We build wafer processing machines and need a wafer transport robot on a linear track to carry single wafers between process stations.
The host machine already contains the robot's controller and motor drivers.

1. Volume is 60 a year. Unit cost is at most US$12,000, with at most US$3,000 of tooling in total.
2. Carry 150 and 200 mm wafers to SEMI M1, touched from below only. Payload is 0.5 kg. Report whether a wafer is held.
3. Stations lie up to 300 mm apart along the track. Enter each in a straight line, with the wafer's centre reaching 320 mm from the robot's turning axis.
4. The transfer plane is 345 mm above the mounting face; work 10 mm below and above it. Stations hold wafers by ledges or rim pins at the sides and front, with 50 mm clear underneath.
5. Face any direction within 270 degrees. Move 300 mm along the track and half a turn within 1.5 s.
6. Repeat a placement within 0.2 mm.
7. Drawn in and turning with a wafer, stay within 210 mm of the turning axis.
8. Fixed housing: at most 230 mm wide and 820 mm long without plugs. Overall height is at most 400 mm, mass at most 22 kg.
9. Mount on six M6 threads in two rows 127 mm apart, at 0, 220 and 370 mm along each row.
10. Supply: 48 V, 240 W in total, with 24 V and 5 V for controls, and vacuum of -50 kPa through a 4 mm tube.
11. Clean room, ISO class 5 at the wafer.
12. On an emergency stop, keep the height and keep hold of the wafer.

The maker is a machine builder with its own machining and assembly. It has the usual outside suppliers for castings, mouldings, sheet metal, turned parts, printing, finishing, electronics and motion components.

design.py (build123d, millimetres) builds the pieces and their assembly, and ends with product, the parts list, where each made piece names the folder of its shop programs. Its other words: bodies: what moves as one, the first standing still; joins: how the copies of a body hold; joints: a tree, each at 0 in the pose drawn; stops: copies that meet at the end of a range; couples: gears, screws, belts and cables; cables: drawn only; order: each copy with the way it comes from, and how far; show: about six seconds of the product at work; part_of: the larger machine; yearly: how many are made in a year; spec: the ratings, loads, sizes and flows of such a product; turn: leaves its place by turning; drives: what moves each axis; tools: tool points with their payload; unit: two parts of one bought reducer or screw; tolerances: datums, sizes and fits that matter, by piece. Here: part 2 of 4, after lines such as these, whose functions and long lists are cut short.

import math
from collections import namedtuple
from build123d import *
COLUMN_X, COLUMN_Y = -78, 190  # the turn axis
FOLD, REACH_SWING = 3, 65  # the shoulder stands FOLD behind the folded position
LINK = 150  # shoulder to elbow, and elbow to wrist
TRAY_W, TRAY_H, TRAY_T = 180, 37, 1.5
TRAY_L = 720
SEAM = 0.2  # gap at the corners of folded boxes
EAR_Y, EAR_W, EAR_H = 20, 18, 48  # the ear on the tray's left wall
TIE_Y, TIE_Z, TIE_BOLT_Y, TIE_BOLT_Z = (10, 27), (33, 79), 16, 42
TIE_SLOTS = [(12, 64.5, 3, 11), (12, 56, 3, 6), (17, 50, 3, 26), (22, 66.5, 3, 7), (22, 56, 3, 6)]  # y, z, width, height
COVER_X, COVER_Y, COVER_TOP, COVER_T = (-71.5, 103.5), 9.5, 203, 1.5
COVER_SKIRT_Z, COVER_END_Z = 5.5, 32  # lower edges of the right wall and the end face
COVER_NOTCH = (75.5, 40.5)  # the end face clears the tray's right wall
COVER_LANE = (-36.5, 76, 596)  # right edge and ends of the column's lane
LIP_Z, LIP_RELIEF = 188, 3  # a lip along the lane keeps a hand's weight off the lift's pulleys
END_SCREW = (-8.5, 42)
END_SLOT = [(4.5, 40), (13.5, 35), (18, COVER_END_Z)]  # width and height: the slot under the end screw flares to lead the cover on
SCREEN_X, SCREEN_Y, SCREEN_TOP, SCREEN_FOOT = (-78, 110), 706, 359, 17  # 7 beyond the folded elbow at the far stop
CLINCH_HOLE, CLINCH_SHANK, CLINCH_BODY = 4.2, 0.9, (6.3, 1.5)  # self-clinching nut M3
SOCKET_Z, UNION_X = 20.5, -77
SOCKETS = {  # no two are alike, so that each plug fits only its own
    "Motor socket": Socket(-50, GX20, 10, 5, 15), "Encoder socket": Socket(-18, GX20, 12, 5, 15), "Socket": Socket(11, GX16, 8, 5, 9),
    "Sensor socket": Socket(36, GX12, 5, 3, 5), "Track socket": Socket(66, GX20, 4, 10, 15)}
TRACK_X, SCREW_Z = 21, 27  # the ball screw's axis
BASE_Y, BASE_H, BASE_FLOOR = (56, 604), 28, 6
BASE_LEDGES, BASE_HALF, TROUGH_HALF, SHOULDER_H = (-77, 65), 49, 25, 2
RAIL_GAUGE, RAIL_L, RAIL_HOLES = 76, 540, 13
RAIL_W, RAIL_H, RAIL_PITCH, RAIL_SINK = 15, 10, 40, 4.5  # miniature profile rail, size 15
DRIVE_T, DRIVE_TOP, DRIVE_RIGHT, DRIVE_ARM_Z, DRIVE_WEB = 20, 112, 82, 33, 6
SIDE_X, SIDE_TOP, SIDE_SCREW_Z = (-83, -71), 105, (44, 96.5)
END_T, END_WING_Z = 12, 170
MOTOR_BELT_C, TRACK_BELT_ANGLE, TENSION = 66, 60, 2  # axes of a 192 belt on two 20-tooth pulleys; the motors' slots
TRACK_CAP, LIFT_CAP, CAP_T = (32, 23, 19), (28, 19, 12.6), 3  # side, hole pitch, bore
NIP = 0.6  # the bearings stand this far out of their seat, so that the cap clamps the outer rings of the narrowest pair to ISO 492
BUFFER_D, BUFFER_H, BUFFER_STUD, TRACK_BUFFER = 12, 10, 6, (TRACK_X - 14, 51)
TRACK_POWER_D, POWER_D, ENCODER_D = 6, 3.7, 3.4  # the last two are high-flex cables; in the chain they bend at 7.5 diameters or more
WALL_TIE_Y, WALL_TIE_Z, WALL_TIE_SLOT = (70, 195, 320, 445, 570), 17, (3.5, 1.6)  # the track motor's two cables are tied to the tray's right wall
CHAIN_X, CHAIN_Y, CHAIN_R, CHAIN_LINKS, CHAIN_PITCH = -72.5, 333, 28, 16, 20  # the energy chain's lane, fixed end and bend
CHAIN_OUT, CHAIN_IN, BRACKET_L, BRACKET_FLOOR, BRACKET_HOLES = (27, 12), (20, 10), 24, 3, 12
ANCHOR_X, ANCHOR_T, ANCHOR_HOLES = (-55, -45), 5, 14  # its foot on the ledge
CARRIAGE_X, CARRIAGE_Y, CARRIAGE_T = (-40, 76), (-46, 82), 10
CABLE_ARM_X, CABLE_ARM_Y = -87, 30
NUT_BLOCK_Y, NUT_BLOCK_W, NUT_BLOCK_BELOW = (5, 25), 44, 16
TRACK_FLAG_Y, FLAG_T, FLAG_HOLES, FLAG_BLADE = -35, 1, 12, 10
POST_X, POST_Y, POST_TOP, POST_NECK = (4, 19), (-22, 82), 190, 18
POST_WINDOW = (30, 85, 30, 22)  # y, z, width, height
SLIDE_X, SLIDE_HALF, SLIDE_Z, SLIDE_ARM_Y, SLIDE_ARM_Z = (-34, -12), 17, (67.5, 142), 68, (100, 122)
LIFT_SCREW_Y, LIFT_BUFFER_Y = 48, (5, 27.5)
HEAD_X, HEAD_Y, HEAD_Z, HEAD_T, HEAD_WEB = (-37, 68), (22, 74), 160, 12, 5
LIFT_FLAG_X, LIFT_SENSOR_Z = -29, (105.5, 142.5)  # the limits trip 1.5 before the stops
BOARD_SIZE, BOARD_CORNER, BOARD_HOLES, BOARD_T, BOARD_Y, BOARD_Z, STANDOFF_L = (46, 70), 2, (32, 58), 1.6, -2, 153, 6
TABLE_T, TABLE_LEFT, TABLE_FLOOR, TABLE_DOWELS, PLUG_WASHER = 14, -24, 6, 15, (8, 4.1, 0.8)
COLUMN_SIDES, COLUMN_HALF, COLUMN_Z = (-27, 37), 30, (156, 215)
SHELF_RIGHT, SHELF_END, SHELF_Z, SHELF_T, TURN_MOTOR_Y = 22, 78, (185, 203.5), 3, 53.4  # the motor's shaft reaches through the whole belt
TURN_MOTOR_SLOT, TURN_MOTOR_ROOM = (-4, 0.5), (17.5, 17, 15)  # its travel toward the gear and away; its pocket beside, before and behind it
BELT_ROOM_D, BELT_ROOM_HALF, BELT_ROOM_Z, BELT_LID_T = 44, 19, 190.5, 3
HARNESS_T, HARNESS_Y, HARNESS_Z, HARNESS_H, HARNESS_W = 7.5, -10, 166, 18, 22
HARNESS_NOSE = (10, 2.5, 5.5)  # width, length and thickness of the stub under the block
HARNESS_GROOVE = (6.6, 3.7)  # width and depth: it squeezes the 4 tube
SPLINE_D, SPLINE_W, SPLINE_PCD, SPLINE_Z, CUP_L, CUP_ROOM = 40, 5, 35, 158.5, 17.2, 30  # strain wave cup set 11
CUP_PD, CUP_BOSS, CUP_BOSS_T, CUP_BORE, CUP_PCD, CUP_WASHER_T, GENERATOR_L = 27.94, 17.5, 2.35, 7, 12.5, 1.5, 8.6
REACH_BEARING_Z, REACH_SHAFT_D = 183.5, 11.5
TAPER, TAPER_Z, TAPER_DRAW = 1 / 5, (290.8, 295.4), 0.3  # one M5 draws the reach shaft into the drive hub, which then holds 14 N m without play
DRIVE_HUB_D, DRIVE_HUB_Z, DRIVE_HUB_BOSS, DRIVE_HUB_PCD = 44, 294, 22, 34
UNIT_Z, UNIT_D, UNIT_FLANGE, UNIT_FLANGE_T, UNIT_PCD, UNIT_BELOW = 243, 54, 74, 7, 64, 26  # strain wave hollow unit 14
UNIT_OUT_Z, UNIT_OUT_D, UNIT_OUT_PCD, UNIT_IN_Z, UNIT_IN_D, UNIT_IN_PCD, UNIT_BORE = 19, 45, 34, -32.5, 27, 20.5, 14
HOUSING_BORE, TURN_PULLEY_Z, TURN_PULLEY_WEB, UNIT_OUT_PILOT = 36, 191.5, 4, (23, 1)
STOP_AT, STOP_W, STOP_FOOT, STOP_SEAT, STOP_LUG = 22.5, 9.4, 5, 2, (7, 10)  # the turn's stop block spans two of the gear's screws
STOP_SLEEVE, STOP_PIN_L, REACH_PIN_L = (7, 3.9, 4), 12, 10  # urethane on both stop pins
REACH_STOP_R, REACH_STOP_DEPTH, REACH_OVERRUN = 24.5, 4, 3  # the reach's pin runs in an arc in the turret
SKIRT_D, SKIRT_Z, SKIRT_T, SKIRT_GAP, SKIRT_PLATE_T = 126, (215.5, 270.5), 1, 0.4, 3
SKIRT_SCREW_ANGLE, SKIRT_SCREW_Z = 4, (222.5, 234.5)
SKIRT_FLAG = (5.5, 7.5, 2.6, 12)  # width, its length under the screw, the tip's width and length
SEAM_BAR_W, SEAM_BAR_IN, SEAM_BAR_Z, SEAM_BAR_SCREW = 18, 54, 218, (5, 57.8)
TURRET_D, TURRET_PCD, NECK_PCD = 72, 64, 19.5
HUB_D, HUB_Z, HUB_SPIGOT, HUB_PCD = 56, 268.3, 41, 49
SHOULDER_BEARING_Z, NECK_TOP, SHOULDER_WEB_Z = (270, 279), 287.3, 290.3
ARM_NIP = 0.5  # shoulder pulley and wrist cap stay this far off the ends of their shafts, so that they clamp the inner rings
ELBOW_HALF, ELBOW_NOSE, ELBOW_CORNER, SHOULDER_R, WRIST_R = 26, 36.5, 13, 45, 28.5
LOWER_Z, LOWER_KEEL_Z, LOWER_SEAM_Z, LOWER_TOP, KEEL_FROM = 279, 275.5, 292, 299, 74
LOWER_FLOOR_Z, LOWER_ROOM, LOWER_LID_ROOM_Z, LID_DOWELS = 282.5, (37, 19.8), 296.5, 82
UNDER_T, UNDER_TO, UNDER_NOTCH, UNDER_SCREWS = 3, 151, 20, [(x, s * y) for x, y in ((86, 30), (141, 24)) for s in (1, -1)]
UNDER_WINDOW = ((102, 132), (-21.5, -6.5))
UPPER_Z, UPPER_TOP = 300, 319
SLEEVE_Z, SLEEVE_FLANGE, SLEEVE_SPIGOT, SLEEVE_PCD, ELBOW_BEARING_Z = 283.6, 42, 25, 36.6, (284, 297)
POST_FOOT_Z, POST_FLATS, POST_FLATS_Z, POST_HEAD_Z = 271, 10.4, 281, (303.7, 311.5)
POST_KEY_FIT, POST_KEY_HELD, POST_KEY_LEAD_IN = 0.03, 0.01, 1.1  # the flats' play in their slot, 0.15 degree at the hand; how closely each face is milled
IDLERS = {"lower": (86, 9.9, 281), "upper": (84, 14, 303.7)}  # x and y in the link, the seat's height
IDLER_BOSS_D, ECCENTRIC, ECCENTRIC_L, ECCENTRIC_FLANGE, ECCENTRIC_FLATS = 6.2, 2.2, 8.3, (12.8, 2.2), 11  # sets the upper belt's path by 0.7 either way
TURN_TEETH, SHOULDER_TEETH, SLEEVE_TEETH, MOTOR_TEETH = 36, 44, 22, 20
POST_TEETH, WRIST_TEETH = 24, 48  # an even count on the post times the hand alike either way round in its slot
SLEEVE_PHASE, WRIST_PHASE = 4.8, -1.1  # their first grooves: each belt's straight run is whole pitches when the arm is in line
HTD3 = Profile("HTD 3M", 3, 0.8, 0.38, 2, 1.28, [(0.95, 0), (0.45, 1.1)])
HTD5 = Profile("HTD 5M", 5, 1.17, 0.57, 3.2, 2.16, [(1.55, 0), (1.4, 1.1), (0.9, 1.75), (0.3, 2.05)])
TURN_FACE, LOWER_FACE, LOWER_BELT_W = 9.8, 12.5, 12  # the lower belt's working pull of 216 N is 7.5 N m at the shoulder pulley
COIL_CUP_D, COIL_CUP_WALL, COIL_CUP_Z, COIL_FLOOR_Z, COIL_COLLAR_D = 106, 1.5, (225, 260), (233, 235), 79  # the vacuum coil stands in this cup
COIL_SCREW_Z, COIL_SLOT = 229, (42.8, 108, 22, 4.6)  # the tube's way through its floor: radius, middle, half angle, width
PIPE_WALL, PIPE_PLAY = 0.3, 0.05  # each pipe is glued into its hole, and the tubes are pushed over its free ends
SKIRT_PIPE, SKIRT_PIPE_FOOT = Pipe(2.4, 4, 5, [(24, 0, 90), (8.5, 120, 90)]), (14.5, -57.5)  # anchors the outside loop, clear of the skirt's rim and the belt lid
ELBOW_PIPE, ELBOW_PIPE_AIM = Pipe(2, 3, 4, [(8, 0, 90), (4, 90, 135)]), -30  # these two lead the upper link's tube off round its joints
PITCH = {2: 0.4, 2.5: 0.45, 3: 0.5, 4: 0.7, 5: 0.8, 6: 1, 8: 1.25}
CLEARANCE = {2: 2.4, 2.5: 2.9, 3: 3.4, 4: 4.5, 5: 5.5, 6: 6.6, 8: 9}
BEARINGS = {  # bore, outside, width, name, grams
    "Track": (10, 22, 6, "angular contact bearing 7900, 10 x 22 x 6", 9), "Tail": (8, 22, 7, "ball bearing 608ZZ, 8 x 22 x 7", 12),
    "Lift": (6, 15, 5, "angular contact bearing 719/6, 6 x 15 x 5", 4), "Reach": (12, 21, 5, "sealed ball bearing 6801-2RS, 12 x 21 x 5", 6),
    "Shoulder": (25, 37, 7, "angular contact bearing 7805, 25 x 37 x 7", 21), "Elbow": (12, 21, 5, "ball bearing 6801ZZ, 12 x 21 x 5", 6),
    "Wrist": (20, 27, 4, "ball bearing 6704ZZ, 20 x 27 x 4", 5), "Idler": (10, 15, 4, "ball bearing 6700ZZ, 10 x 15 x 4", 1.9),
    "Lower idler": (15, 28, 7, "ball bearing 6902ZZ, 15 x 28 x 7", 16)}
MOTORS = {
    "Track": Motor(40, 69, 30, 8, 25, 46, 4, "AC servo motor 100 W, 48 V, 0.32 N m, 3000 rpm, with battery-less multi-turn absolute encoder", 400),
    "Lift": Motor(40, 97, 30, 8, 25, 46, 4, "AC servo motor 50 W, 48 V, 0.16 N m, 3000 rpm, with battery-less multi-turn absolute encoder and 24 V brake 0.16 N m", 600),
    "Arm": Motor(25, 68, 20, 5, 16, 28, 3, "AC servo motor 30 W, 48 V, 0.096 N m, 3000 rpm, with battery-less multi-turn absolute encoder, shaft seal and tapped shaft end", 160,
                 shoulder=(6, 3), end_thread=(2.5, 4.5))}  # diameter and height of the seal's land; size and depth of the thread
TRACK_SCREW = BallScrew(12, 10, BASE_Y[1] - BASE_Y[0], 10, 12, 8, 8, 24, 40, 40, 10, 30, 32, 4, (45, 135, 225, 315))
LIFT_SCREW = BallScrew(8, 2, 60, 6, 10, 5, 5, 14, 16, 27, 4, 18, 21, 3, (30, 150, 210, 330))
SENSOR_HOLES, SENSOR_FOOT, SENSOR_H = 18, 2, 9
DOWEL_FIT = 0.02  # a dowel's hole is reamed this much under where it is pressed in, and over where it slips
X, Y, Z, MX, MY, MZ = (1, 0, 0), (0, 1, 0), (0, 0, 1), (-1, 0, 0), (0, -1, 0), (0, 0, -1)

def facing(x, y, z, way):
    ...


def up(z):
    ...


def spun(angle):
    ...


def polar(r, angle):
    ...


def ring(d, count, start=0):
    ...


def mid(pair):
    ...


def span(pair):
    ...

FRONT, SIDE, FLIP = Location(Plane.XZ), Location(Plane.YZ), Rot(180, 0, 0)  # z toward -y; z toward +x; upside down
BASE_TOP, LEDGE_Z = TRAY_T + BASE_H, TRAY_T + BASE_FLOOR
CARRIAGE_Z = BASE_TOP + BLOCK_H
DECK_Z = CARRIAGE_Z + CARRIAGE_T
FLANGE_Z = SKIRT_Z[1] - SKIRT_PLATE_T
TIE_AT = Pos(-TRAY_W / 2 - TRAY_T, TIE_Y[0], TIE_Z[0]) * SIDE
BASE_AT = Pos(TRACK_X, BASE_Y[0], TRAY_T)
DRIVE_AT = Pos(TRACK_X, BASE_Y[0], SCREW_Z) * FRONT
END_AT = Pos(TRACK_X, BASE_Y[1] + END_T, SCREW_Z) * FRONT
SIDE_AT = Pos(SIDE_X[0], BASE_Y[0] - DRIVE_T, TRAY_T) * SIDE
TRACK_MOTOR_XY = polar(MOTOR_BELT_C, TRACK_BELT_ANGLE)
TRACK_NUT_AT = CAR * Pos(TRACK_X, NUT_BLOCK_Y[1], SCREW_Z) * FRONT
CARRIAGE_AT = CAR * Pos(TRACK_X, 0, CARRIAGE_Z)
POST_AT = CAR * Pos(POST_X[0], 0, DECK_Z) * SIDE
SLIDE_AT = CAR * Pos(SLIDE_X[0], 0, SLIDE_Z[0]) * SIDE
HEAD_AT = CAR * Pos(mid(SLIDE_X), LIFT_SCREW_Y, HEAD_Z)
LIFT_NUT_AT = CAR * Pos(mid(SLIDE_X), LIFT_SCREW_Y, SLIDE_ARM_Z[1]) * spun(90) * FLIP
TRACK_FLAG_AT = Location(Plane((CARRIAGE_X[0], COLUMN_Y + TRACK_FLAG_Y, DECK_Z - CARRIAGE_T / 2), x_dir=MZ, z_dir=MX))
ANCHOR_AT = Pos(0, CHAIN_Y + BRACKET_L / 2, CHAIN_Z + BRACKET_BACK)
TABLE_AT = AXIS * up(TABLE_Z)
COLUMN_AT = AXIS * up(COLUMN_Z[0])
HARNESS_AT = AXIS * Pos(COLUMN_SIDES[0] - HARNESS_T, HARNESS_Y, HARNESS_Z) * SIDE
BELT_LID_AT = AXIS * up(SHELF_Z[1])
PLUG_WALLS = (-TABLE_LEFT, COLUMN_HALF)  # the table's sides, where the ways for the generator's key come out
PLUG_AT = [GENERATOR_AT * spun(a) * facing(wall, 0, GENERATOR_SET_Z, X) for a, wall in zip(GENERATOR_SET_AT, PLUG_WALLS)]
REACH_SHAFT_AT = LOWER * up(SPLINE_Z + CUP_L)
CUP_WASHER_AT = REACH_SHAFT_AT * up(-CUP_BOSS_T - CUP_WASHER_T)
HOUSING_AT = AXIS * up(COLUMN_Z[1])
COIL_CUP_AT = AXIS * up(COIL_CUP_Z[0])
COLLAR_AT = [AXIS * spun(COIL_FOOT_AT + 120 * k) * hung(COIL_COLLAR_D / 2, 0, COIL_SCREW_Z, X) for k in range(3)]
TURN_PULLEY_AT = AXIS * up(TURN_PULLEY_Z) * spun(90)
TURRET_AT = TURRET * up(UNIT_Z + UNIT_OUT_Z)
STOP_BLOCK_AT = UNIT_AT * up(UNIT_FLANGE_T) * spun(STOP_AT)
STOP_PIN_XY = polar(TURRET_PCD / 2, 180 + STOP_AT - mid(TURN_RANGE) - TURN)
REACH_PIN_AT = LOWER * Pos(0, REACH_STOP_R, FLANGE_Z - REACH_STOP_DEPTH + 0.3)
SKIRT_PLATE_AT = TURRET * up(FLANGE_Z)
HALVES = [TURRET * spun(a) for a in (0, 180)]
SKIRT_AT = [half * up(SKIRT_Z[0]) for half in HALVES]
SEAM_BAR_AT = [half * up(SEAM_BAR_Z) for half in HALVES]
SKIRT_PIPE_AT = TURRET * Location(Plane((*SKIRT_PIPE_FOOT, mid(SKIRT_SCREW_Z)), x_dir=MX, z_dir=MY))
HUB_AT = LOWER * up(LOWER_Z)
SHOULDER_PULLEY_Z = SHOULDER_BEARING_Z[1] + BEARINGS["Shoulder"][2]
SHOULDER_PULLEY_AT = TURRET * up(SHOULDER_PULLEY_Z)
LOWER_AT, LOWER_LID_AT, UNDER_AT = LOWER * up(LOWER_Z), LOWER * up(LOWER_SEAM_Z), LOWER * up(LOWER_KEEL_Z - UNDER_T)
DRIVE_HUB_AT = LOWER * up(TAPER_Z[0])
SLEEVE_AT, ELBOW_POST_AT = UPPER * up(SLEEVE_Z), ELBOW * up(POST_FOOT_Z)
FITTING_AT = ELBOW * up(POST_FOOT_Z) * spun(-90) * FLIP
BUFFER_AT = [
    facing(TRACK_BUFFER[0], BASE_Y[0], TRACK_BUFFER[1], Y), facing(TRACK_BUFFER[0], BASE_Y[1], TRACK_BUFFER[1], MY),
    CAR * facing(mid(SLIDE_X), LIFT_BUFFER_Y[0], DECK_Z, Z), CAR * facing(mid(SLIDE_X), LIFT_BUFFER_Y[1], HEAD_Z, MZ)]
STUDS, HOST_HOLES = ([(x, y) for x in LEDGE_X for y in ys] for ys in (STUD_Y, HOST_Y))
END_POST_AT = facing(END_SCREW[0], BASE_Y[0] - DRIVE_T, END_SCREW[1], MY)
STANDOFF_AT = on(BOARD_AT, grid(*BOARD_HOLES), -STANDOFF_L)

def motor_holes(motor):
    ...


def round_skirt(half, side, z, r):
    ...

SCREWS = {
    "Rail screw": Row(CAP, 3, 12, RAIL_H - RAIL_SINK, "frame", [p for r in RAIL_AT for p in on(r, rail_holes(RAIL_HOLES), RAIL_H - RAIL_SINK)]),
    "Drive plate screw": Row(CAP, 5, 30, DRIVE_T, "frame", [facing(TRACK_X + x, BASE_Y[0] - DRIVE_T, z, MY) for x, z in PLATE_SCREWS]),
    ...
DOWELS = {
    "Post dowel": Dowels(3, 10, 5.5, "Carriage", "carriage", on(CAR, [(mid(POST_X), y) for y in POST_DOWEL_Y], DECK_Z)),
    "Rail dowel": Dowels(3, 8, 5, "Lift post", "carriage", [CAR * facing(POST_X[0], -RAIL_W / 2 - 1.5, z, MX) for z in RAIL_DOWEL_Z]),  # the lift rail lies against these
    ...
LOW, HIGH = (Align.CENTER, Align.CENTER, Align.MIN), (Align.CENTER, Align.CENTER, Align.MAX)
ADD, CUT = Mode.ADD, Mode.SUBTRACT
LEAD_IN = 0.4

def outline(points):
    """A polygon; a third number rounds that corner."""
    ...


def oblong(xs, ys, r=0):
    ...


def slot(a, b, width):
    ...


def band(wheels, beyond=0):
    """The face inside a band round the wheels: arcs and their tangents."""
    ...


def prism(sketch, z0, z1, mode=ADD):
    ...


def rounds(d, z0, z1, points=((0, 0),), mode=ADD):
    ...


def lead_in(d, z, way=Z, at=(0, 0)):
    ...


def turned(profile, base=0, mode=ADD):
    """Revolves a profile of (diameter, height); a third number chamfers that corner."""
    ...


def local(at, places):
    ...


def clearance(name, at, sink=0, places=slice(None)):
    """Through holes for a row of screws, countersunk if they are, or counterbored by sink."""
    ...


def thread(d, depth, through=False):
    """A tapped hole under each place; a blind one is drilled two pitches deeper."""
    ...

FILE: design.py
def tapped(name, at, through=0, places=slice(None)):
    """Threads for a row of screws: two pitches past their tips, or through that thickness."""
    row = SCREWS[name]
    with local(at, [p * up(-row.grip) for p in row.places[places]]):
        thread(row.d, through or row.length - row.grip + 2 * PITCH[row.d], through)


def reamed(d, depth, through=False):
    """A reamed hole under each place; a blind one is drilled deeper."""
    Cylinder(d / 2, depth, align=HIGH, mode=CUT)
    if not through:
        Cylinder(round(d - 0.1, 1) / 2, depth + 1, align=HIGH, mode=CUT)


def dowel_seats(name, at, through=0):
    row = DOWELS[name]
    with local(at, row.places):
        reamed(row.d - DOWEL_FIT, through or row.pressed, through)


def dowel_holes(name, at, through=0, fit=DOWEL_FIT):
    row = DOWELS[name]
    with local(at, [place * FLIP for place in row.places]):
        reamed(row.d + fit, through or row.length - row.pressed + 0.3, through)


def pitch_radius(teeth, profile=HTD3):
    return teeth * profile.pitch / math.tau


def tip_d(teeth, profile=HTD3):
    return round(2 * (pitch_radius(teeth, profile) - profile.land), 2)


def groove_radius(teeth, profile=HTD3):
    return tip_d(teeth, profile) / 2 - profile.depth + profile.groove / 2


def grooves(teeth, z0, z1, phase=0, profile=HTD3):
    groove = slot((groove_radius(teeth, profile), 0), (tip_d(teeth, profile) / 2 + 0.3, 0), profile.groove)
    prism(Sketch([spun(phase + 360 * k / teeth) * groove for k in range(teeth)]), z0, z1, CUT)


def flange(foot, t, heading, length, shape, down=False):
    """A right-angle bend of inside radius t on the edge of a sheet that lies on z = 0, and the flat wall beyond it.
    foot: the middle of the edge; heading: outward; shape: the wall, across the edge and by height."""
    edge = Pos(*foot, 0) * spun(heading)
    with BuildSketch(mode=Mode.PRIVATE) as bend:
        with Locations((0, -t if down else 2 * t)):
            Circle(2 * t)
            Circle(t, mode=CUT)
            Rectangle(2 * t, 2 * t, align=(Align.MIN, Align.MIN if down else Align.MAX), mode=Mode.INTERSECT)
    extrude(edge * FRONT * bend.sketch, amount=length / 2, both=True)
    extrude(edge * Pos(1.5 * t, 0, 0) * SIDE * shape, amount=t / 2, both=True)


# ---------------------------------------------------------------- tray and covers
TRAY_FLOOR = (TRAY_W / 2 - 2 * TRAY_T, TRAY_L / 2 - 2 * TRAY_T)  # half sizes between the bends


def tray_wall(heading):
    """A wall's outline, across its bend and by height."""
    half, ear = TRAY_L / 2 if heading in (0, 180) else TRAY_W / 2 - TRAY_T - SEAM, TRAY_L / 2 - EAR_Y
    lug = [(ear + EAR_W / 2, TRAY_H), (ear + EAR_W / 2, EAR_H, 3), (ear - EAR_W / 2, EAR_H, 3), (ear - EAR_W / 2, TRAY_H)] if heading == 180 else []
    wall = outline([(-half, 2 * TRAY_T), (half, 2 * TRAY_T), (half, TRAY_H, 1), *lug, (-half, TRAY_H, 1)])
    if heading == 0:  # each tie passes round the web between two slots
        wide, high = WALL_TIE_SLOT
        wall -= [Pos(y - TRAY_L / 2, z) * oblong((-wide / 2, wide / 2), (0, high), 0.4) for y in WALL_TIE_Y for z in (WALL_TIE_Z - high, WALL_TIE_Z + TRACK_POWER_D + ENCODER_D)]
    holes = {180: [(TRAY_L / 2 - TIE_BOLT_Y, TIE_BOLT_Z, CLEARANCE[4])], 90: [(-UNION_X, SOCKET_Z, 8.2), *[(-s.x, SOCKET_Z, s.shell.d + 0.2) for s in SOCKETS.values()]]}
    return pierced(wall, holes.get(heading, []))


def pierced(shape, holes):
    with BuildSketch(mode=Mode.PRIVATE) as sketch:
        add(shape)
        for x, y, d in holes:
            with Locations((x, y)):
                Circle(d / 2, mode=CUT)
    return sketch.sketch


def tray_floor():
    floor = oblong((-TRAY_FLOOR[0], TRAY_FLOOR[0]), (2 * TRAY_T, TRAY_L - 2 * TRAY_T))
    return pierced(floor, [*[(*p, 4) for p in STUDS], *[(*p, CLEARANCE[6]) for p in HOST_HOLES]])


TRAY_FLANGES = [((TRAY_FLOOR[0] * c, TRAY_L / 2 + TRAY_FLOOR[1] * s), heading, 2 * TRAY_FLOOR[bool(c)], tray_wall)
                for heading, c, s in ((0, 1, 0), (180, -1, 0), (90, 0, 1), (270, 0, -1))]


def folded(base, flanges, t, down=False):
    with BuildPart() as sheet:
        prism(base, 0, t)
        for foot, heading, length, wall in flanges:
            flange(foot, t, heading, length, wall(heading), down)
    return sheet.part


def make_tray():
    return folded(tray_floor(), TRAY_FLANGES, TRAY_T)


COVER_FLAT_X, COVER_FLAT_Y = (COVER_X[0], COVER_X[1] - 2 * COVER_T), (COVER_Y + 2 * COVER_T, TRAY_L - 2 * COVER_T)
LIP_Y = (COVER_LANE[1] + LIP_RELIEF, COVER_LANE[2] - LIP_RELIEF)


def cover_top():
    (x0, x1), (y0, y1), (lane, near, far), (first, last) = COVER_FLAT_X, COVER_FLAT_Y, COVER_LANE, LIP_Y
    relief = lane + LIP_RELIEF
    top = outline([(x0, y0), (x1, y0), (x1, y1), (x0, y1), (x0, far, 3), (relief, far, 1.2), (relief, last, 1.2), (lane, last),
                   (lane, first), (relief, first, 1.2), (relief, near, 1.2), (x0, near, 3)])
    return pierced(top, [(p.position.X, p.position.Y, d) for name, d in (("Cover screw", CLEARANCE[3]), ("Screen screw", CLINCH_HOLE)) for p in SCREWS[name].places])


def cover_wall(heading):
    level, top = COVER_TOP - COVER_T, -COVER_T
    if heading == 0:
        half = span(COVER_FLAT_Y) / 2 + 2 * COVER_T
        return outline([(-half, COVER_SKIRT_Z - level, 2), (half, COVER_SKIRT_Z - level, 2), (half, top), (-half, top)])
    if heading == 180:
        half = span(LIP_Y) / 2
        return outline([(-half, LIP_Z - level, 3), (half, LIP_Z - level, 3), (half, top), (-half, top)])
    left, right, notch = (x - mid(COVER_FLAT_X) for x in (COVER_X[0], COVER_X[1] - COVER_T - SEAM, COVER_NOTCH[0]))
    if heading == 90:  # the far end
        return oblong((-right, -left), (COVER_NOTCH[1] - level, top))
    low, step, screw = COVER_END_Z - level, COVER_NOTCH[1] - level, END_SCREW[0] - mid(COVER_FLAT_X)
    flare = [(screw + side * width / 2, z - level) for side in (-1, 1) for width, z in [(CLEARANCE[4], END_SCREW[1]), *END_SLOT][::side]]
    face = outline([(left, low), *flare, (notch, low), (notch, step), (right, step), (right, top), (left, top)])
    return pierced(face, [(screw, END_SCREW[1] - level, CLEARANCE[4])])


COVER_FLANGES = [((COVER_FLAT_X[1], mid(COVER_FLAT_Y)), 0, span(COVER_FLAT_Y), cover_wall),
                 *[((mid(COVER_FLAT_X), y), heading, span(COVER_FLAT_X), cover_wall) for y, heading in zip(COVER_FLAT_Y, (270, 90))],
                 ((COVER_LANE[0], mid(LIP_Y)), 180, span(LIP_Y), cover_wall)]


def make_cover():
    return folded(cover_top(), COVER_FLANGES, COVER_T, down=True)


def screen_foot():
    foot = outline([(SCREEN_X[0], -SCREEN_FOOT, 2), (SCREEN_X[1], -SCREEN_FOOT, 2), (SCREEN_X[1], -COVER_T), (SCREEN_X[0], -COVER_T)])
    return pierced(foot, [(p.position.X, p.position.Y - SCREEN_Y, CLEARANCE[3]) for p in SCREWS["Screen screw"].places])


def screen_wall(heading):
    half, top = span(SCREEN_X) / 2, SCREEN_TOP - COVER_TOP
    return outline([(-half, 2 * COVER_T), (half, 2 * COVER_T), (half, top, 3), (-half, top, 3)])


SCREEN_FLANGES = [((mid(SCREEN_X), -COVER_T), 90, span(SCREEN_X), screen_wall)]


def make_end_screen():
    return folded(screen_foot(), SCREEN_FLANGES, COVER_T)


def make_tie_bracket():
    with BuildPart() as bracket:
        prism(oblong((0, span(TIE_Y)), (0, span(TIE_Z)), 3), 0, TRAY_T)
        for y, z, w, h in TIE_SLOTS:
            prism(oblong((y - TIE_Y[0], y - TIE_Y[0] + w), (z - TIE_Z[0], z - TIE_Z[0] + h), 0.8), 0, TRAY_T, CUT)
        clearance("Tie screw", TIE_AT)
    return bracket.part


# ---------------------------------------------------------------- track
def make_track_base():
    length, master = (0, span(BASE_Y)), -RAIL_GAUGE / 2 - RAIL_W / 2
    with BuildPart() as base:
        prism(oblong(BASE_LEDGES, length), 0, BASE_FLOOR)
        for side in ((-BASE_HALF, -TROUGH_HALF), (TROUGH_HALF, BASE_HALF)):
            prism(oblong(side, length), 0, BASE_H)
        prism(oblong((-BASE_HALF, master), length), 0, BASE_H + SHOULDER_H)  # the master rail lies against this
        for points, d in ((STUDS, CLEARANCE[4]), (HOST_HOLES, CLEARANCE[6])):
            rounds(d, 0, BASE_FLOOR, [(x - TRACK_X, y - BASE_Y[0]) for x, y in points], CUT)
        for name in ("Rail screw", "Drive plate screw", "End plate screw", "Lead clip screw"):
            tapped(name, BASE_AT)
        for name in ("Track sensor screw", "Anchor screw"):
            tapped(name, BASE_AT, BASE_FLOOR)
    return base.part


def motor_seat(motor, at, web, way):
    """A pocket for the motor's flange, and slots for its pilot and screws along the way that it is tensioned."""
    dx, dy = (TENSION / 2 * v for v in way)
    half, (x, y, z) = motor.side / 2 + 2, at
    prism(oblong((x - half - dx, x + half + dx), (y - half - dy, y + half + dy), 5.5), 0, z, CUT)
    for (u, v), width in (((0, 0), motor.pilot + 0.4), *[(p, CLEARANCE[motor.screw]) for p in motor_holes(motor)]):
        prism(slot((x + u - dx, y + v - dy), (x + u + dx, y + v + dy), width), z, z + web, CUT)

def make_drive_plate():
    left, right, floor, arm = SIDE_X[1] - TRACK_X, DRIVE_RIGHT - TRACK_X, TRAY_T - SCREW_Z, DRIVE_ARM_Z - SCREW_Z
    side_top, top, bore = SIDE_TOP - SCREW_Z, DRIVE_TOP - SCREW_Z, BEARINGS["Track"][1]
    with BuildPart() as plate:
        prism(outline([(-BASE_HALF, floor), (right, floor), (right, top, 4), (4, top, 4), (4 - 2 * (top - side_top), side_top, 12), (left, side_top), (left, arm), (-BASE_HALF, arm, 9)]), 0, DRIVE_T)
        prism(oblong((-66, -10), (36, 66), 9), 0, DRIVE_T, CUT)  # lightens it
        rounds(bore, 0, TRACK_SCREW.seat - NIP, mode=CUT)
        rounds(TRACK_CAP[2], 0, DRIVE_T, mode=CUT)
        lead_in(bore, 0, MZ)
        motor_seat(MOTORS["Track"], (*TRACK_MOTOR_XY, DRIVE_T - DRIVE_WEB), DRIVE_WEB, (0, 1))
        clearance("Drive plate screw", DRIVE_AT)
        for name in ("Side screw", "Track cap screw", "Riser clip screw"):
            tapped(name, DRIVE_AT)
        with local(DRIVE_AT, [BUFFER_AT[0], END_POST_AT]):
            thread(4, BUFFER_STUD + 2)
    return plate.part


def make_side_plate():
    with BuildPart() as plate:
        prism(oblong((0, DRIVE_T), (0, SIDE_TOP - TRAY_T)), 0, span(SIDE_X))
        clearance("Side screw", SIDE_AT)
    return plate.part


def make_end_plate():
    floor, top, wing, bore = TRAY_T - SCREW_Z, COVER_TOP - COVER_T - SCREW_Z, END_WING_Z - SCREW_Z, BEARINGS["Tail"][1]
    left = COVER_X[0] + 1.5 - TRACK_X
    with BuildPart() as plate:
        prism(outline([(-BASE_HALF, floor), (BASE_HALF, floor), (BASE_HALF, top, 3), (left, top, 3), (left, wing + 15, 6), (-BASE_HALF, wing - 15, 12)]), 0, END_T)
        prism(oblong((-33, 33), (40, wing + 10), 12), 0, END_T, CUT)  # lightens it
        rounds(bore, 0, END_T, mode=CUT)
        lead_in(bore, 0, MZ)
        clearance("End plate screw", END_AT)
        tapped("Cover screw", END_AT)
        with local(END_AT, BUFFER_AT[1:2]):
            thread(4, END_T, True)
    return plate.part


def bearing_cap(side, pitch, bore):
    with BuildPart() as cap:
        with BuildSketch():
            RectangleRounded(side, side, 3)
            Circle(bore / 2, mode=CUT)
            with GridLocations(pitch, pitch, 2, 2):
                Circle(CLEARANCE[3] / 2, mode=CUT)
        extrude(amount=CAP_T)
    return cap.part


def make_track_bearing_cap():
    return bearing_cap(*TRACK_CAP)


def make_lift_bearing_cap():
    return bearing_cap(*LIFT_CAP)


def make_chain_anchor():
    across = (-BRACKET_L / 2, BRACKET_L / 2)
    with BuildPart() as anchor:
        prism(oblong((CHAIN_X - CHAIN_OUT[0] / 2, ANCHOR_X[1]), across, 2), 0, ANCHOR_T)
        prism(outline([(ANCHOR_X[0], across[0]), (ANCHOR_X[1], across[0], 2), (ANCHOR_X[1], across[1], 2), (ANCHOR_X[0], across[1])]), LEDGE_Z - ANCHOR_AT.position.Z, 0)
        clearance("Anchor screw", ANCHOR_AT, ANCHOR_T)
        tapped("Fixed bracket screw", ANCHOR_AT, ANCHOR_T)
    return anchor.part


def flag(reach):
    root, blade = FLAG_HOLES / 2 + 4.5, FLAG_BLADE / 2
    with BuildPart() as plate:
        prism(outline([(-4.5, -root, 2), (4.5, -root, 2), (4.5, -blade, 1), (reach, -blade, 1), (reach, blade, 1), (4.5, blade, 1), (4.5, root, 2), (-4.5, root, 2)]), 0, FLAG_T)
        rounds(CLEARANCE[3], 0, FLAG_T, ring(FLAG_HOLES, 2, 90), CUT)
    return plate.part


def make_track_flag():
    return flag(TRACK_FLAG_AT.position.Z - LEDGE_Z - SENSOR_H / 2)


def make_lift_flag():
    return flag(POST_X[0] - SENSOR_H / 2 - LIFT_FLAG_X)


# ---------------------------------------------------------------- carriage and lift
def make_carriage():
    (x0, x1), (y0, y1), tip = [x - TRACK_X for x in CARRIAGE_X], CARRIAGE_Y, CABLE_ARM_X - TRACK_X
    a0, a1 = CABLE_ARM_Y - BRACKET_L / 2, CABLE_ARM_Y + BRACKET_L / 2
    with BuildPart() as plate:
        prism(outline([(x0, y0), (x1, y0, 3), (x1, y1, 3), (x0, y1, 3), (x0, a1, 7), (tip, a1, 3), (tip, a0, 3), (x0, a0, 7)]), 0, CARRIAGE_T)
        for name in ("Block screw", "Nut block screw", "Post screw"):
            clearance(name, CARRIAGE_AT, CARRIAGE_T)
        for name in ("Valve screw", "Track flag screw"):
            tapped(name, CARRIAGE_AT)
        tapped("Moving bracket screw", CARRIAGE_AT, CARRIAGE_T)
        dowel_seats("Post dowel", CARRIAGE_AT)
        with local(CARRIAGE_AT, BUFFER_AT[2:3]):
            thread(4, CARRIAGE_T, True)
    return plate.part


def make_nut_block():
    half, top = NUT_BLOCK_W / 2, CARRIAGE_Z - SCREW_Z
    with BuildPart() as block:
        prism(outline([(-half, -NUT_BLOCK_BELOW, 4), (half, -NUT_BLOCK_BELOW, 4), (half, top), (-half, top)]), 0, span(NUT_BLOCK_Y))
        rounds(TRACK_SCREW.nut_d, 0, span(NUT_BLOCK_Y), mode=CUT)
        lead_in(TRACK_SCREW.nut_d, 0, MZ)
        for name in ("Nut block screw", "Track nut screw"):
            tapped(name, TRACK_NUT_AT)
    return block.part


def make_lift_post():
    (y0, y1), step, top, (y, z, w, h) = POST_Y, HEAD_Z - DECK_Z, POST_TOP - DECK_Z, POST_WINDOW
    with BuildPart() as post:
        prism(outline([(y0, 0), (y1, 0), (y1, step), (POST_NECK, step, 3.5), (POST_NECK, top, 3), (y0, top, 3)]), 0, span(POST_X))
        prism(oblong((y - w / 2, y + w / 2), (z - DECK_Z - h / 2, z - DECK_Z + h / 2), 7), 0, span(POST_X), CUT)  # the cables' way
        for name in ("Post screw", "Lift rail screw", "Head screw", "Lift sensor screw"):
            tapped(name, POST_AT)
        dowel_holes("Post dowel", POST_AT)
        dowel_seats("Rail dowel", POST_AT)
        with local(POST_AT, STANDOFF_AT):
            thread(3, STANDOFF_L + 1)
    return post.part


def make_lift_slide():
    top, (a0, a1) = span(SLIDE_Z), [z - SLIDE_Z[0] for z in SLIDE_ARM_Z]
    with BuildPart() as slide:
        prism(outline([(-SLIDE_HALF, 0), (SLIDE_HALF, 0), (SLIDE_HALF, a0, 9), (SLIDE_ARM_Y, a0), (SLIDE_ARM_Y, a1), (SLIDE_HALF, a1, 4.2), (SLIDE_HALF, top), (-SLIDE_HALF, top)]), 0, span(SLIDE_X))
        with local(SLIDE_AT, [LIFT_NUT_AT]):
            Cylinder(LIFT_SCREW.nut_d / 2 + 0.1, span(SLIDE_ARM_Z), align=LOW, mode=CUT)
        clearance("Slide screw", SLIDE_AT)
        for name in ("Lift nut screw", "Table screw", "Lift flag screw"):
            tapped(name, SLIDE_AT)
        dowel_seats("Table dowel", SLIDE_AT)
    return slide.part


def make_lift_head():
    bore = BEARINGS["Lift"][1]
    with BuildPart() as head:
        prism(oblong([x - mid(SLIDE_X) for x in HEAD_X], [y - LIFT_SCREW_Y for y in HEAD_Y], 3), 0, HEAD_T)
        rounds(bore, HEAD_T + NIP - LIFT_SCREW.seat, HEAD_T, mode=CUT)
        rounds(LIFT_CAP[2], 0, HEAD_T, mode=CUT)
        lead_in(bore, HEAD_T)
        motor_seat(MOTORS["Lift"], (MOTOR_BELT_C, 0, HEAD_T - HEAD_WEB), HEAD_WEB, (1, 0))
        clearance("Head screw", HEAD_AT, HEAD_T)
        tapped("Lift cap screw", HEAD_AT)
        with local(HEAD_AT, BUFFER_AT[3:]):
            thread(4, HEAD_T, True)
    return head.part


def make_lift_table():
    right, tongue, motor = COLUMN_SIDES[1], SLIDE_X[1] - 0.5 - COLUMN_X, MOTORS["Arm"]
    side = [(TABLE_LEFT, COLUMN_HALF, 6), (right, COLUMN_HALF, 3), (right + 4, SLIDE_HALF, 6.5), (tongue, SLIDE_HALF, 2)]
    with BuildPart() as table:
        prism(outline([(x, -y, r) for x, y, r in side] + side[::-1]), 0, TABLE_T)
        rounds(SPLINE_D, TABLE_FLOOR, TABLE_T, mode=CUT)  # centres on the circular spline
        rounds(motor.pilot, 0, TABLE_T, mode=CUT)
        lead_in(SPLINE_D, TABLE_T)
        lead_in(motor.pilot, 0, MZ)
        for place, wall in zip(PLUG_AT, PLUG_WALLS):  # ways for the key, which are plugged to keep the grease in
            with local(TABLE_AT, [place]):
                thread(4, wall - SPLINE_D / 2 + 1, True)
        for name in ("Column screw", "Reach motor screw"):
            clearance(name, TABLE_AT)
        clearance("Table screw", TABLE_AT, TABLE_T)
        dowel_holes("Table dowel", TABLE_AT)
    return table.part


def make_junction_board():
    with BuildPart() as board:
        with BuildSketch():
            RectangleRounded(*BOARD_SIZE, BOARD_CORNER)
            with GridLocations(*BOARD_HOLES, 2, 2):
                Circle(1.6, mode=CUT)
        extrude(amount=BOARD_T)
    return board.part


# ---------------------------------------------------------------- column
def shelf_outline(start, corner):
    return outline([(COLUMN_SIDES[0], start), *corner, (SHELF_RIGHT, SHELF_END, 3), (COLUMN_SIDES[0], SHELF_END, 3)])


TURN_MOTOR_HOLES = ring(MOTORS["Arm"].pcd, 2)


def make_column():
    base, top, motor, (_, bore, width, *_) = COLUMN_Z[0], span(COLUMN_Z), MOTORS["Arm"], BEARINGS["Reach"]
    (left, right), half, (under, over), seat = COLUMN_SIDES, COLUMN_HALF, [z - base for z in SHELF_Z], REACH_BEARING_Z - base
    with BuildPart() as column:
        prism(outline([(left, -half, 2), (right, -half, 2), (right, half, 2), (left, half)]), 0, top)
        prism(shelf_outline(0, [(right - 3, 0), (right - 3, half), (SHELF_RIGHT, half, 8.5)]), under, over)  # carries the turn motor
        rounds(BELT_ROOM_D, BELT_ROOM_Z - base, top, mode=CUT)
        lead_in(BELT_ROOM_D, top)
        prism(oblong((-BELT_ROOM_HALF, BELT_ROOM_HALF), (0, TURN_MOTOR_Y + 4), 6.5), BELT_ROOM_Z - base, top, CUT)
        beside, before, behind = TURN_MOTOR_ROOM
        prism(oblong((-beside, beside), (TURN_MOTOR_Y - before, TURN_MOTOR_Y + behind), 4.5), under + SHELF_T, top, CUT)
        for (x, y), d in (((0, 0), motor.pilot + 0.4), *[(p, CLEARANCE[motor.screw] + 0.1) for p in TURN_MOTOR_HOLES]):
            prism(slot(*[(x, TURN_MOTOR_Y + y + end) for end in TURN_MOTOR_SLOT], d), under, under + SHELF_T, CUT)
        turned([(0, 0), (SPLINE_D, 0), (SPLINE_D, SPLINE_Z - base), (CUP_ROOM, SPLINE_Z - base), (CUP_ROOM, seat - 1.5), (bore, seat - 1.5, LEAD_IN),
                (bore, seat + width), (bore - 2.6, seat + width), (bore - 2.6, top), (0, top)], mode=CUT)
        lead_in(SPLINE_D, 0, MZ)
        with local(COLUMN_AT, SCREWS["Turn motor set screw"].places):  # ways for the key
            Cylinder(CLEARANCE[3] / 2, 25, align=LOW, mode=CUT)
        with local(COLUMN_AT, [SCREWS["Turn sensor screw"].places[0] * up(-SENSOR_FOOT - BELT_LID_T)]):  # clears the screw's tip
            Cylinder(CLEARANCE[3] / 2, 2, align=HIGH, mode=CUT)
        for name in ("Column screw", "Spline screw", "Housing screw", "Long stop screw", "Belt lid screw", "Harness screw"):
            tapped(name, COLUMN_AT)
    return column.part


def make_belt_lid():
    start = COLUMN_HALF + 0.5
    with BuildPart() as lid:
        prism(shelf_outline(start, [(SHELF_RIGHT, start)]), 0, BELT_LID_T)
        clearance("Belt lid screw", BELT_LID_AT)
        tapped("Turn sensor screw", BELT_LID_AT, BELT_LID_T)
    return lid.part


def make_harness_block():
    (wide, deep), (tip, nose, thick), w, h = HARNESS_GROOVE, HARNESS_NOSE, HARNESS_W / 2, HARNESS_H / 2
    with BuildPart() as block:
        prism(outline([(-w, h, 2), (-w, -h), (-tip / 2, -h - nose, 2), (tip / 2, -h - nose, 2), (w, -h), (w, h, 2)]), 0, HARNESS_T)
        prism(oblong((-HARNESS_W, HARNESS_W), (-HARNESS_H, -h)), 0, HARNESS_T - thick, CUT)
        prism(oblong((-wide / 2, wide / 2), (-HARNESS_H, HARNESS_H)), HARNESS_T - deep, HARNESS_T, CUT)  # clamps the tube to the column, with the sensor's lead beside it
        clearance("Harness screw", HARNESS_AT, HARNESS_T)
    return block.part


def make_turn_housing():
    low, floor = COLUMN_Z[1], UNIT_Z - UNIT_BELOW - 0.3
    with BuildPart() as housing:
        turned([(HOUSING_BORE, low - 3), (BELT_ROOM_D - 0.03, low - 3, LEAD_IN), (BELT_ROOM_D - 0.03, low), (UNIT_FLANGE, low, 0.5), (UNIT_FLANGE, UNIT_Z, 0.5),
                (UNIT_D, UNIT_Z, LEAD_IN), (UNIT_D, floor), (HOUSING_BORE, floor)], low)
        for name in ("Housing screw", "Long stop screw"):
            clearance(name, HOUSING_AT)
        for name in ("Unit screw", "Stop screw", "Coil cup screw", "Coil foot screw"):
            tapped(name, HOUSING_AT)
    return housing.part


def arc_slot(r, half_angle, width):
    with BuildSketch(mode=Mode.PRIVATE) as sketch:
        SlotArc(Edge.make_three_point_arc(polar(r, -half_angle), (r, 0), polar(r, half_angle)), width)
    return sketch.sketch


def make_coil_cup():
    (low, top), (under, floor), (r, middle, half_angle, width) = COIL_CUP_Z, COIL_FLOOR_Z, COIL_SLOT
    bore, inside = UNIT_FLANGE + 0.1, COIL_CUP_D - 2 * COIL_CUP_WALL
    with BuildPart() as cup:
        turned([(bore, low), (COIL_COLLAR_D, low, 0.3), (COIL_COLLAR_D, under), (COIL_CUP_D, under, 0.3), (COIL_CUP_D, top, 0.3), (inside, top, LEAD_IN), (inside, floor, 0.8), (bore, floor)], low)
        prism(spun(middle) * arc_slot(r, half_angle, width), under - low, floor - low, CUT)
        with local(COIL_CUP_AT, COLLAR_AT):
            Cylinder(CLEARANCE[3] / 2, COIL_COLLAR_D - bore, align=HIGH, mode=CUT)
    return cup.part


def make_stop_block():
    with BuildPart() as block:
        prism(arc_slot(UNIT_PCD / 2, STOP_AT, STOP_W), 0, STOP_LUG[1])
        for side in ((STOP_LUG[0] / 2, UNIT_PCD), (-UNIT_PCD, -STOP_LUG[0] / 2)):
            prism(oblong((0, UNIT_PCD), side), STOP_FOOT, STOP_LUG[1], CUT)
        for name in ("Stop screw", "Long stop screw"):
            clearance(name, STOP_BLOCK_AT, STOP_FOOT)
    return block.part


def make_turn_pulley():
    seat, tip = UNIT_Z + UNIT_IN_Z - TURN_PULLEY_Z, tip_d(TURN_TEETH)
    with BuildPart() as pulley:
        turned([(UNIT_IN_D + 0.5, 0), (tip, 0, LEAD_IN), (tip, TURN_FACE), (30.5, TURN_FACE), (30.5, seat + 2), (UNIT_IN_D, seat + 2, LEAD_IN), (UNIT_IN_D, seat),
                (UNIT_BORE, seat), (UNIT_BORE, seat - TURN_PULLEY_WEB), (UNIT_IN_D + 0.5, seat - TURN_PULLEY_WEB)])
        grooves(TURN_TEETH, 0, TURN_FACE)
        clearance("Turn pulley screw", TURN_PULLEY_AT)
    return pulley.part


def flats(across, z0, z1):
    for side in ((across / 2, across), (-across, -across / 2)):
        prism(oblong((-across, across), side), z0, z1, CUT)


def taper_d(z):
    return REACH_SHAFT_D - TAPER * (z - TAPER_Z[0])


def make_reach_shaft():
    base, journal, seat = SPLINE_Z + CUP_L, BEARINGS["Reach"][0], REACH_BEARING_Z - 0.4  # it hangs from the drive hub, and floats in its bearing
    with BuildPart() as shaft:
        turned([(0, base - 2), (CUP_BORE - 0.01, base - 2, 0.3), (CUP_BORE - 0.01, base), (CUP_BOSS, base), (CUP_BOSS, seat - 0.5), (14.4, seat - 0.5), (14.4, seat), (journal, seat),
                (journal, seat + 6.5), (REACH_SHAFT_D, seat + 7.5), (REACH_SHAFT_D, TAPER_Z[0]), (taper_d(TAPER_Z[1]), TAPER_Z[1], 0.2), (0, TAPER_Z[1])], base)
        for name in ("Cup screw", "Reach shaft screw"):
            tapped(name, REACH_SHAFT_AT)
        dowel_seats("Cup dowel", REACH_SHAFT_AT)
    return shaft.part


def make_drive_hub():
    low, floor, boss = TAPER_Z[0], TAPER_Z[1] + TAPER_DRAW, DRIVE_HUB_BOSS - 0.02
    with BuildPart() as hub:
        turned([(REACH_SHAFT_D, low), (DRIVE_HUB_D, low, 0.3), (DRIVE_HUB_D, DRIVE_HUB_Z, 0.3), (boss, DRIVE_HUB_Z), (boss, LOWER_TOP, LEAD_IN), (0, LOWER_TOP), (0, floor), (taper_d(floor), floor)], low)
        clearance("Reach shaft screw", DRIVE_HUB_AT)
        tapped("Drive hub screw", DRIVE_HUB_AT, DRIVE_HUB_Z - low)
    return hub.part


def make_cup_washer():
    with BuildPart() as washer:
        rounds(CUP_BOSS + 0.5, 0, CUP_WASHER_T)
        rounds(CUP_BORE, 0, CUP_WASHER_T, mode=CUT)
        clearance("Cup screw", CUP_WASHER_AT)
    return washer.part


# ---------------------------------------------------------------- turret and skirt
STOP_PIN_D = 4
STOP_PIN_HOLE = STOP_PIN_D - DOWEL_FIT


def make_turret():
    base, neck, gap_seal = UNIT_Z + UNIT_OUT_Z, BEARINGS["Shoulder"][0], BEARINGS["Shoulder"][1] - 1
    spigot, low, top = UNIT_OUT_PILOT[0] - 0.01, base - UNIT_OUT_PILOT[1] + 0.1, FLANGE_Z - base  # centres in the gear's output
    with BuildPart() as turret:
        turned([(spigot, low, 0.15), (spigot, base), (TURRET_D, base, 0.3), (TURRET_D, FLANGE_Z, 0.3), (gap_seal, FLANGE_Z), (gap_seal, SHOULDER_BEARING_Z[0] - 0.6),
                (27.4, SHOULDER_BEARING_Z[0] - 0.6), (27.4, SHOULDER_BEARING_Z[0]), (neck, SHOULDER_BEARING_Z[0]), (neck, NECK_TOP, 0.3),
                (13, NECK_TOP), (13, base + 1.6), (20, base + 1.6), (20, low)], base)
        prism(arc_slot(REACH_STOP_R, REACH_SWING + REACH_OVERRUN, STOP_SLEEVE[0] + 0.4), top - REACH_STOP_DEPTH, top, CUT)  # its ends stop the reach
        clearance("Turret screw", TURRET_AT, 6)
        tapped("Skirt plate screw", TURRET_AT, top)
        tapped("Shoulder pulley screw", TURRET_AT)
        rounds(STOP_PIN_HOLE, 0, top, [STOP_PIN_XY], CUT)  # the stop pin is pressed in
    return turret.part


def make_skirt_plate():
    with BuildPart() as plate:
        rounds(SKIRT_D - 2 * SKIRT_T - 0.4, 0, SKIRT_PLATE_T)
        rounds(HUB_D + 1.4, 0, SKIRT_PLATE_T, mode=CUT)  # a gap seal round the hub
        for name in ("Skirt plate screw", "Seam bar screw"):
            clearance(name, SKIRT_PLATE_AT)
        tapped("Tube clip screw", SKIRT_PLATE_AT, SKIRT_PLATE_T)
    return plate.part


def make_seam_bar():
    with BuildPart() as bar:
        with BuildSketch():
            Circle(SKIRT_D / 2 - SKIRT_T)
            add(oblong((-SEAM_BAR_W / 2, SEAM_BAR_W / 2), (-SKIRT_D, -SEAM_BAR_IN)), mode=Mode.INTERSECT)
        extrude(amount=FLANGE_Z - SEAM_BAR_Z)
        tapped("Seam bar screw", SEAM_BAR_AT[0])
        tapped("Skirt screw", SEAM_BAR_AT[1], 10)
        with local(SEAM_BAR_AT[0], [SKIRT_PIPE_AT * SIDE]):
            Cylinder((SKIRT_PIPE.d + PIPE_PLAY) / 2, 2 * SEAM_BAR_W, align=LOW, mode=CUT)
    return bar.part


SKIRT_ARC = 180 - math.degrees(2 * SKIRT_GAP / SKIRT_D)


def make_skirt_half():
    with BuildPart() as half:
        revolve(spun(-SKIRT_ARC / 2) * FRONT * oblong((SKIRT_D / 2 - SKIRT_T, SKIRT_D / 2), (0, span(SKIRT_Z))), Axis.Z, SKIRT_ARC)
        with local(SKIRT_AT[0], [round_skirt(h, s, z, SKIRT_D / 2) for h, s in zip(HALVES, (1, -1)) for z in SKIRT_SCREW_Z]):
            Cylinder(CLEARANCE[2] / 2, 4 * SKIRT_T, mode=CUT)
    return half.part


def make_skirt_flag():
    half, body, tip, length = SKIRT_FLAG[0] / 2, SKIRT_FLAG[1], SKIRT_FLAG[2] / 2, SKIRT_FLAG[3]
    with BuildPart() as plate:
        prism(outline([(-half, -half, 2.5), (body - 1, -half, 1), (body, -tip), (length, -tip), (length, tip), (body, tip), (body - 1, half, 1), (-half, half, 2.5)]), 0, FLAG_T)
        rounds(CLEARANCE[2], 0, FLAG_T, mode=CUT)
    return plate.part


# ---------------------------------------------------------------- arm
def rib_d(bearing):
    bore, d, *_ = BEARINGS[bearing]
    return d - 2 * round(0.13 * (d - bore), 1)


def two_seats(bearing, levels, low, high):
    """The bore for a pair of bearings with a rib between them, from the top down."""
    (_, d, width, *_), rib = BEARINGS[bearing], rib_d(bearing)
    return [(d, high, LEAD_IN), (d, levels[1]), (rib, levels[1]), (rib, levels[0] + width), (d, levels[0] + width), (d, low, LEAD_IN)]


def make_shoulder_hub():
    with BuildPart() as hub:
        turned([(HUB_D, HUB_Z, 0.3), (HUB_D, LOWER_Z, 0.3), (HUB_SPIGOT - 0.02, LOWER_Z), (HUB_SPIGOT - 0.02, SHOULDER_PULLEY_Z, LEAD_IN),
                *two_seats("Shoulder", SHOULDER_BEARING_Z, HUB_Z, SHOULDER_PULLEY_Z)], LOWER_Z)
        tapped("Hub screw", HUB_AT)
        with Locations(facing(0, REACH_STOP_R, HUB_Z - LOWER_Z, MZ)):  # the reach's stop pin is pressed in
            reamed(STOP_PIN_HOLE, REACH_PIN_AT.position.Z + REACH_PIN_L - HUB_Z)
    return hub.part


def make_shoulder_pulley():
    tip, low, top, web = tip_d(SHOULDER_TEETH, HTD5), SLEEVE_Z - 0.8, SLEEVE_Z + LOWER_FACE, SHOULDER_WEB_Z
    neck = BEARINGS["Shoulder"][0] + 0.02
    with BuildPart() as pulley:
        turned([(44, low), (tip + 3.6, low), (tip + 3.6, SLEEVE_Z), (tip, SLEEVE_Z), (tip, top), (50, top), (50, web), (12.5, web), (12.5, NECK_TOP + ARM_NIP), (neck, NECK_TOP + ARM_NIP),
                (neck, SHOULDER_PULLEY_Z, 0.3), (28.6, SHOULDER_PULLEY_Z), (28.6, SHOULDER_PULLEY_Z + 0.7), (44, SHOULDER_PULLEY_Z + 0.7)], SHOULDER_PULLEY_Z)
        grooves(SHOULDER_TEETH, SLEEVE_Z - SHOULDER_PULLEY_Z, top - SHOULDER_PULLEY_Z, profile=HTD5)
        clearance("Shoulder pulley screw", SHOULDER_PULLEY_AT)
    return pulley.part


NOSE_X, NOSE_Y = ELBOW_NOSE - ELBOW_CORNER, ELBOW_HALF - ELBOW_CORNER  # centres of the corners beyond the elbow
LOWER_OUTLINE = [(0, 0, SHOULDER_R), (LINK + NOSE_X, -NOSE_Y, ELBOW_CORNER), (LINK + NOSE_X, NOSE_Y, ELBOW_CORNER)]
UPPER_OUTLINE = [(LINK, 0, WRIST_R), (-NOSE_X, NOSE_Y, ELBOW_CORNER), (-NOSE_X, -NOSE_Y, ELBOW_CORNER)]


def room(radii):
    return band([(0, 0, radii[0]), (LINK, 0, radii[1])])

def make_lower_link():
    keel, floor, top = (z - LOWER_Z for z in (LOWER_KEEL_Z, LOWER_FLOOR_Z, LOWER_SEAM_Z))
    post, key, (ix, iy, seat) = BEARINGS["Elbow"][0], POST_FLATS + POST_KEY_FIT, IDLERS["lower"]
    with BuildPart() as link:
        prism(band(LOWER_OUTLINE), keel, top)
        prism(oblong((-LINK, KEEL_FROM), (-LINK, LINK)), keel, 0, CUT)
        prism(room(LOWER_ROOM), floor, top, CUT)
        rounds(BEARINGS["Lower idler"][1] + 2 * ECCENTRIC + 1, seat - LOWER_Z, floor, [(ix + ECCENTRIC, iy)], CUT)  # the idler swings in this
        rounds(14.4, floor, ELBOW_BEARING_Z[0] - LOWER_Z, [(LINK, 0)])  # bears the inner ring
        rounds(HUB_SPIGOT, 0, floor, mode=CUT)
        lead_in(HUB_SPIGOT, 0, MZ)
        rounds(post, POST_FLATS_Z - LOWER_Z, top, [(LINK, 0)], CUT)
        lead_in(post, ELBOW_BEARING_Z[0] - LOWER_Z, at=(LINK, 0))
        prism(oblong((LINK - post / 2 - 0.3, LINK + post / 2 + 0.3), (-key / 2, key / 2), 1.7), keel, POST_FLATS_Z - LOWER_Z, CUT)  # keys the post
        prism(oblong(*UNDER_WINDOW, 7), keel, floor, CUT)  # the belt's tension is gauged through this
        for name in ("Hub screw", "Lower idler screw"):
            clearance(name, LOWER_AT)
        tapped("Lower lid screw", LOWER_AT)
        tapped("Underside screw", LOWER_AT)
        dowel_seats("Lid dowel", LOWER_AT)
    return link.part


def make_lower_lid():
    top, relief, hub = (z - LOWER_SEAM_Z for z in (LOWER_TOP, LOWER_LID_ROOM_Z, DRIVE_HUB_Z))
    with BuildPart() as lid:
        prism(band(LOWER_OUTLINE), 0, top)
        prism(room(LOWER_ROOM), 0, relief, CUT)
        rounds(DRIVE_HUB_D, hub, relief)
        rounds(DRIVE_HUB_BOSS, 0, top, mode=CUT)
        lead_in(DRIVE_HUB_BOSS, hub, MZ)
        rounds(SLEEVE_FLANGE + 1, 0, top, [(LINK, 0)], CUT)  # a gap seal round the sleeve
        clearance("Lower lid screw", LOWER_LID_AT, top)
        clearance("Drive hub screw", LOWER_LID_AT)
        dowel_holes("Lid dowel", LOWER_LID_AT)
    return lid.part


def make_underside_cover():
    with BuildPart() as cover:
        with BuildSketch() as plan:
            add(band(LOWER_OUTLINE))
            add(oblong((KEEL_FROM, UNDER_TO), (-LINK, LINK)), mode=Mode.INTERSECT)
            fillet(plan.vertices(), 6)
            with Locations((LINK, 0)):
                Circle(UNDER_NOTCH / 2, mode=CUT)  # clears the elbow nut
        extrude(amount=UNDER_T)
        clearance("Underside screw", UNDER_AT)
    return cover.part


def make_elbow_sleeve():
    tip, teeth_top, top = tip_d(SLEEVE_TEETH, HTD5), SLEEVE_Z + LOWER_FACE, ELBOW_BEARING_Z[1] + BEARINGS["Elbow"][2]
    with BuildPart() as sleeve:
        turned([(tip, SLEEVE_Z), (tip, teeth_top), (SLEEVE_FLANGE, teeth_top, 0.3), (SLEEVE_FLANGE, UPPER_Z, 0.3), (SLEEVE_SPIGOT - 0.02, UPPER_Z), (SLEEVE_SPIGOT - 0.02, top, LEAD_IN),
                *two_seats("Elbow", ELBOW_BEARING_Z, SLEEVE_Z, top)], SLEEVE_Z)
        grooves(SLEEVE_TEETH, 0, LOWER_FACE, SLEEVE_PHASE, HTD5)
        tapped("Sleeve screw", SLEEVE_AT, UPPER_Z - teeth_top)
    return sleeve.part


POST_THREAD, POST_RELIEF, POST_BORE, POST_BORE_Z, POST_PORT = (10, 0.75), (8.8, 1.5), 2.5, 295, 5


def make_elbow_post():
    (low, top), shank, tip, seat = POST_HEAD_Z, BEARINGS["Elbow"][0], tip_d(POST_TEETH), ELBOW_BEARING_Z[1] + BEARINGS["Elbow"][2]
    relief, d, neck, port = LOWER_KEEL_Z + POST_RELIEF[1], POST_THREAD[0], POST_RELIEF[0], ELBOW_PIPE.d + PIPE_PLAY
    with BuildPart() as post:
        turned([(POST_BORE, POST_FOOT_Z), (d, POST_FOOT_Z, 0.5), (d, LOWER_KEEL_Z), (neck, LOWER_KEEL_Z), (neck, relief), (shank, relief, POST_KEY_LEAD_IN), (shank, seat), (14.4, seat), (14.4, low),
                (tip, low), (tip, top), (port, top), (port, POST_BORE_Z), (POST_BORE, POST_BORE_Z)], POST_FOOT_Z)
        grooves(POST_TEETH, low - POST_FOOT_Z, top - POST_FOOT_Z)
        flats(POST_FLATS, relief - POST_FOOT_Z, POST_FLATS_Z + 0.3 - POST_FOOT_Z)
        with local(ELBOW_POST_AT, [FITTING_AT]):
            thread(POST_PORT, 5.5)
    return post.part
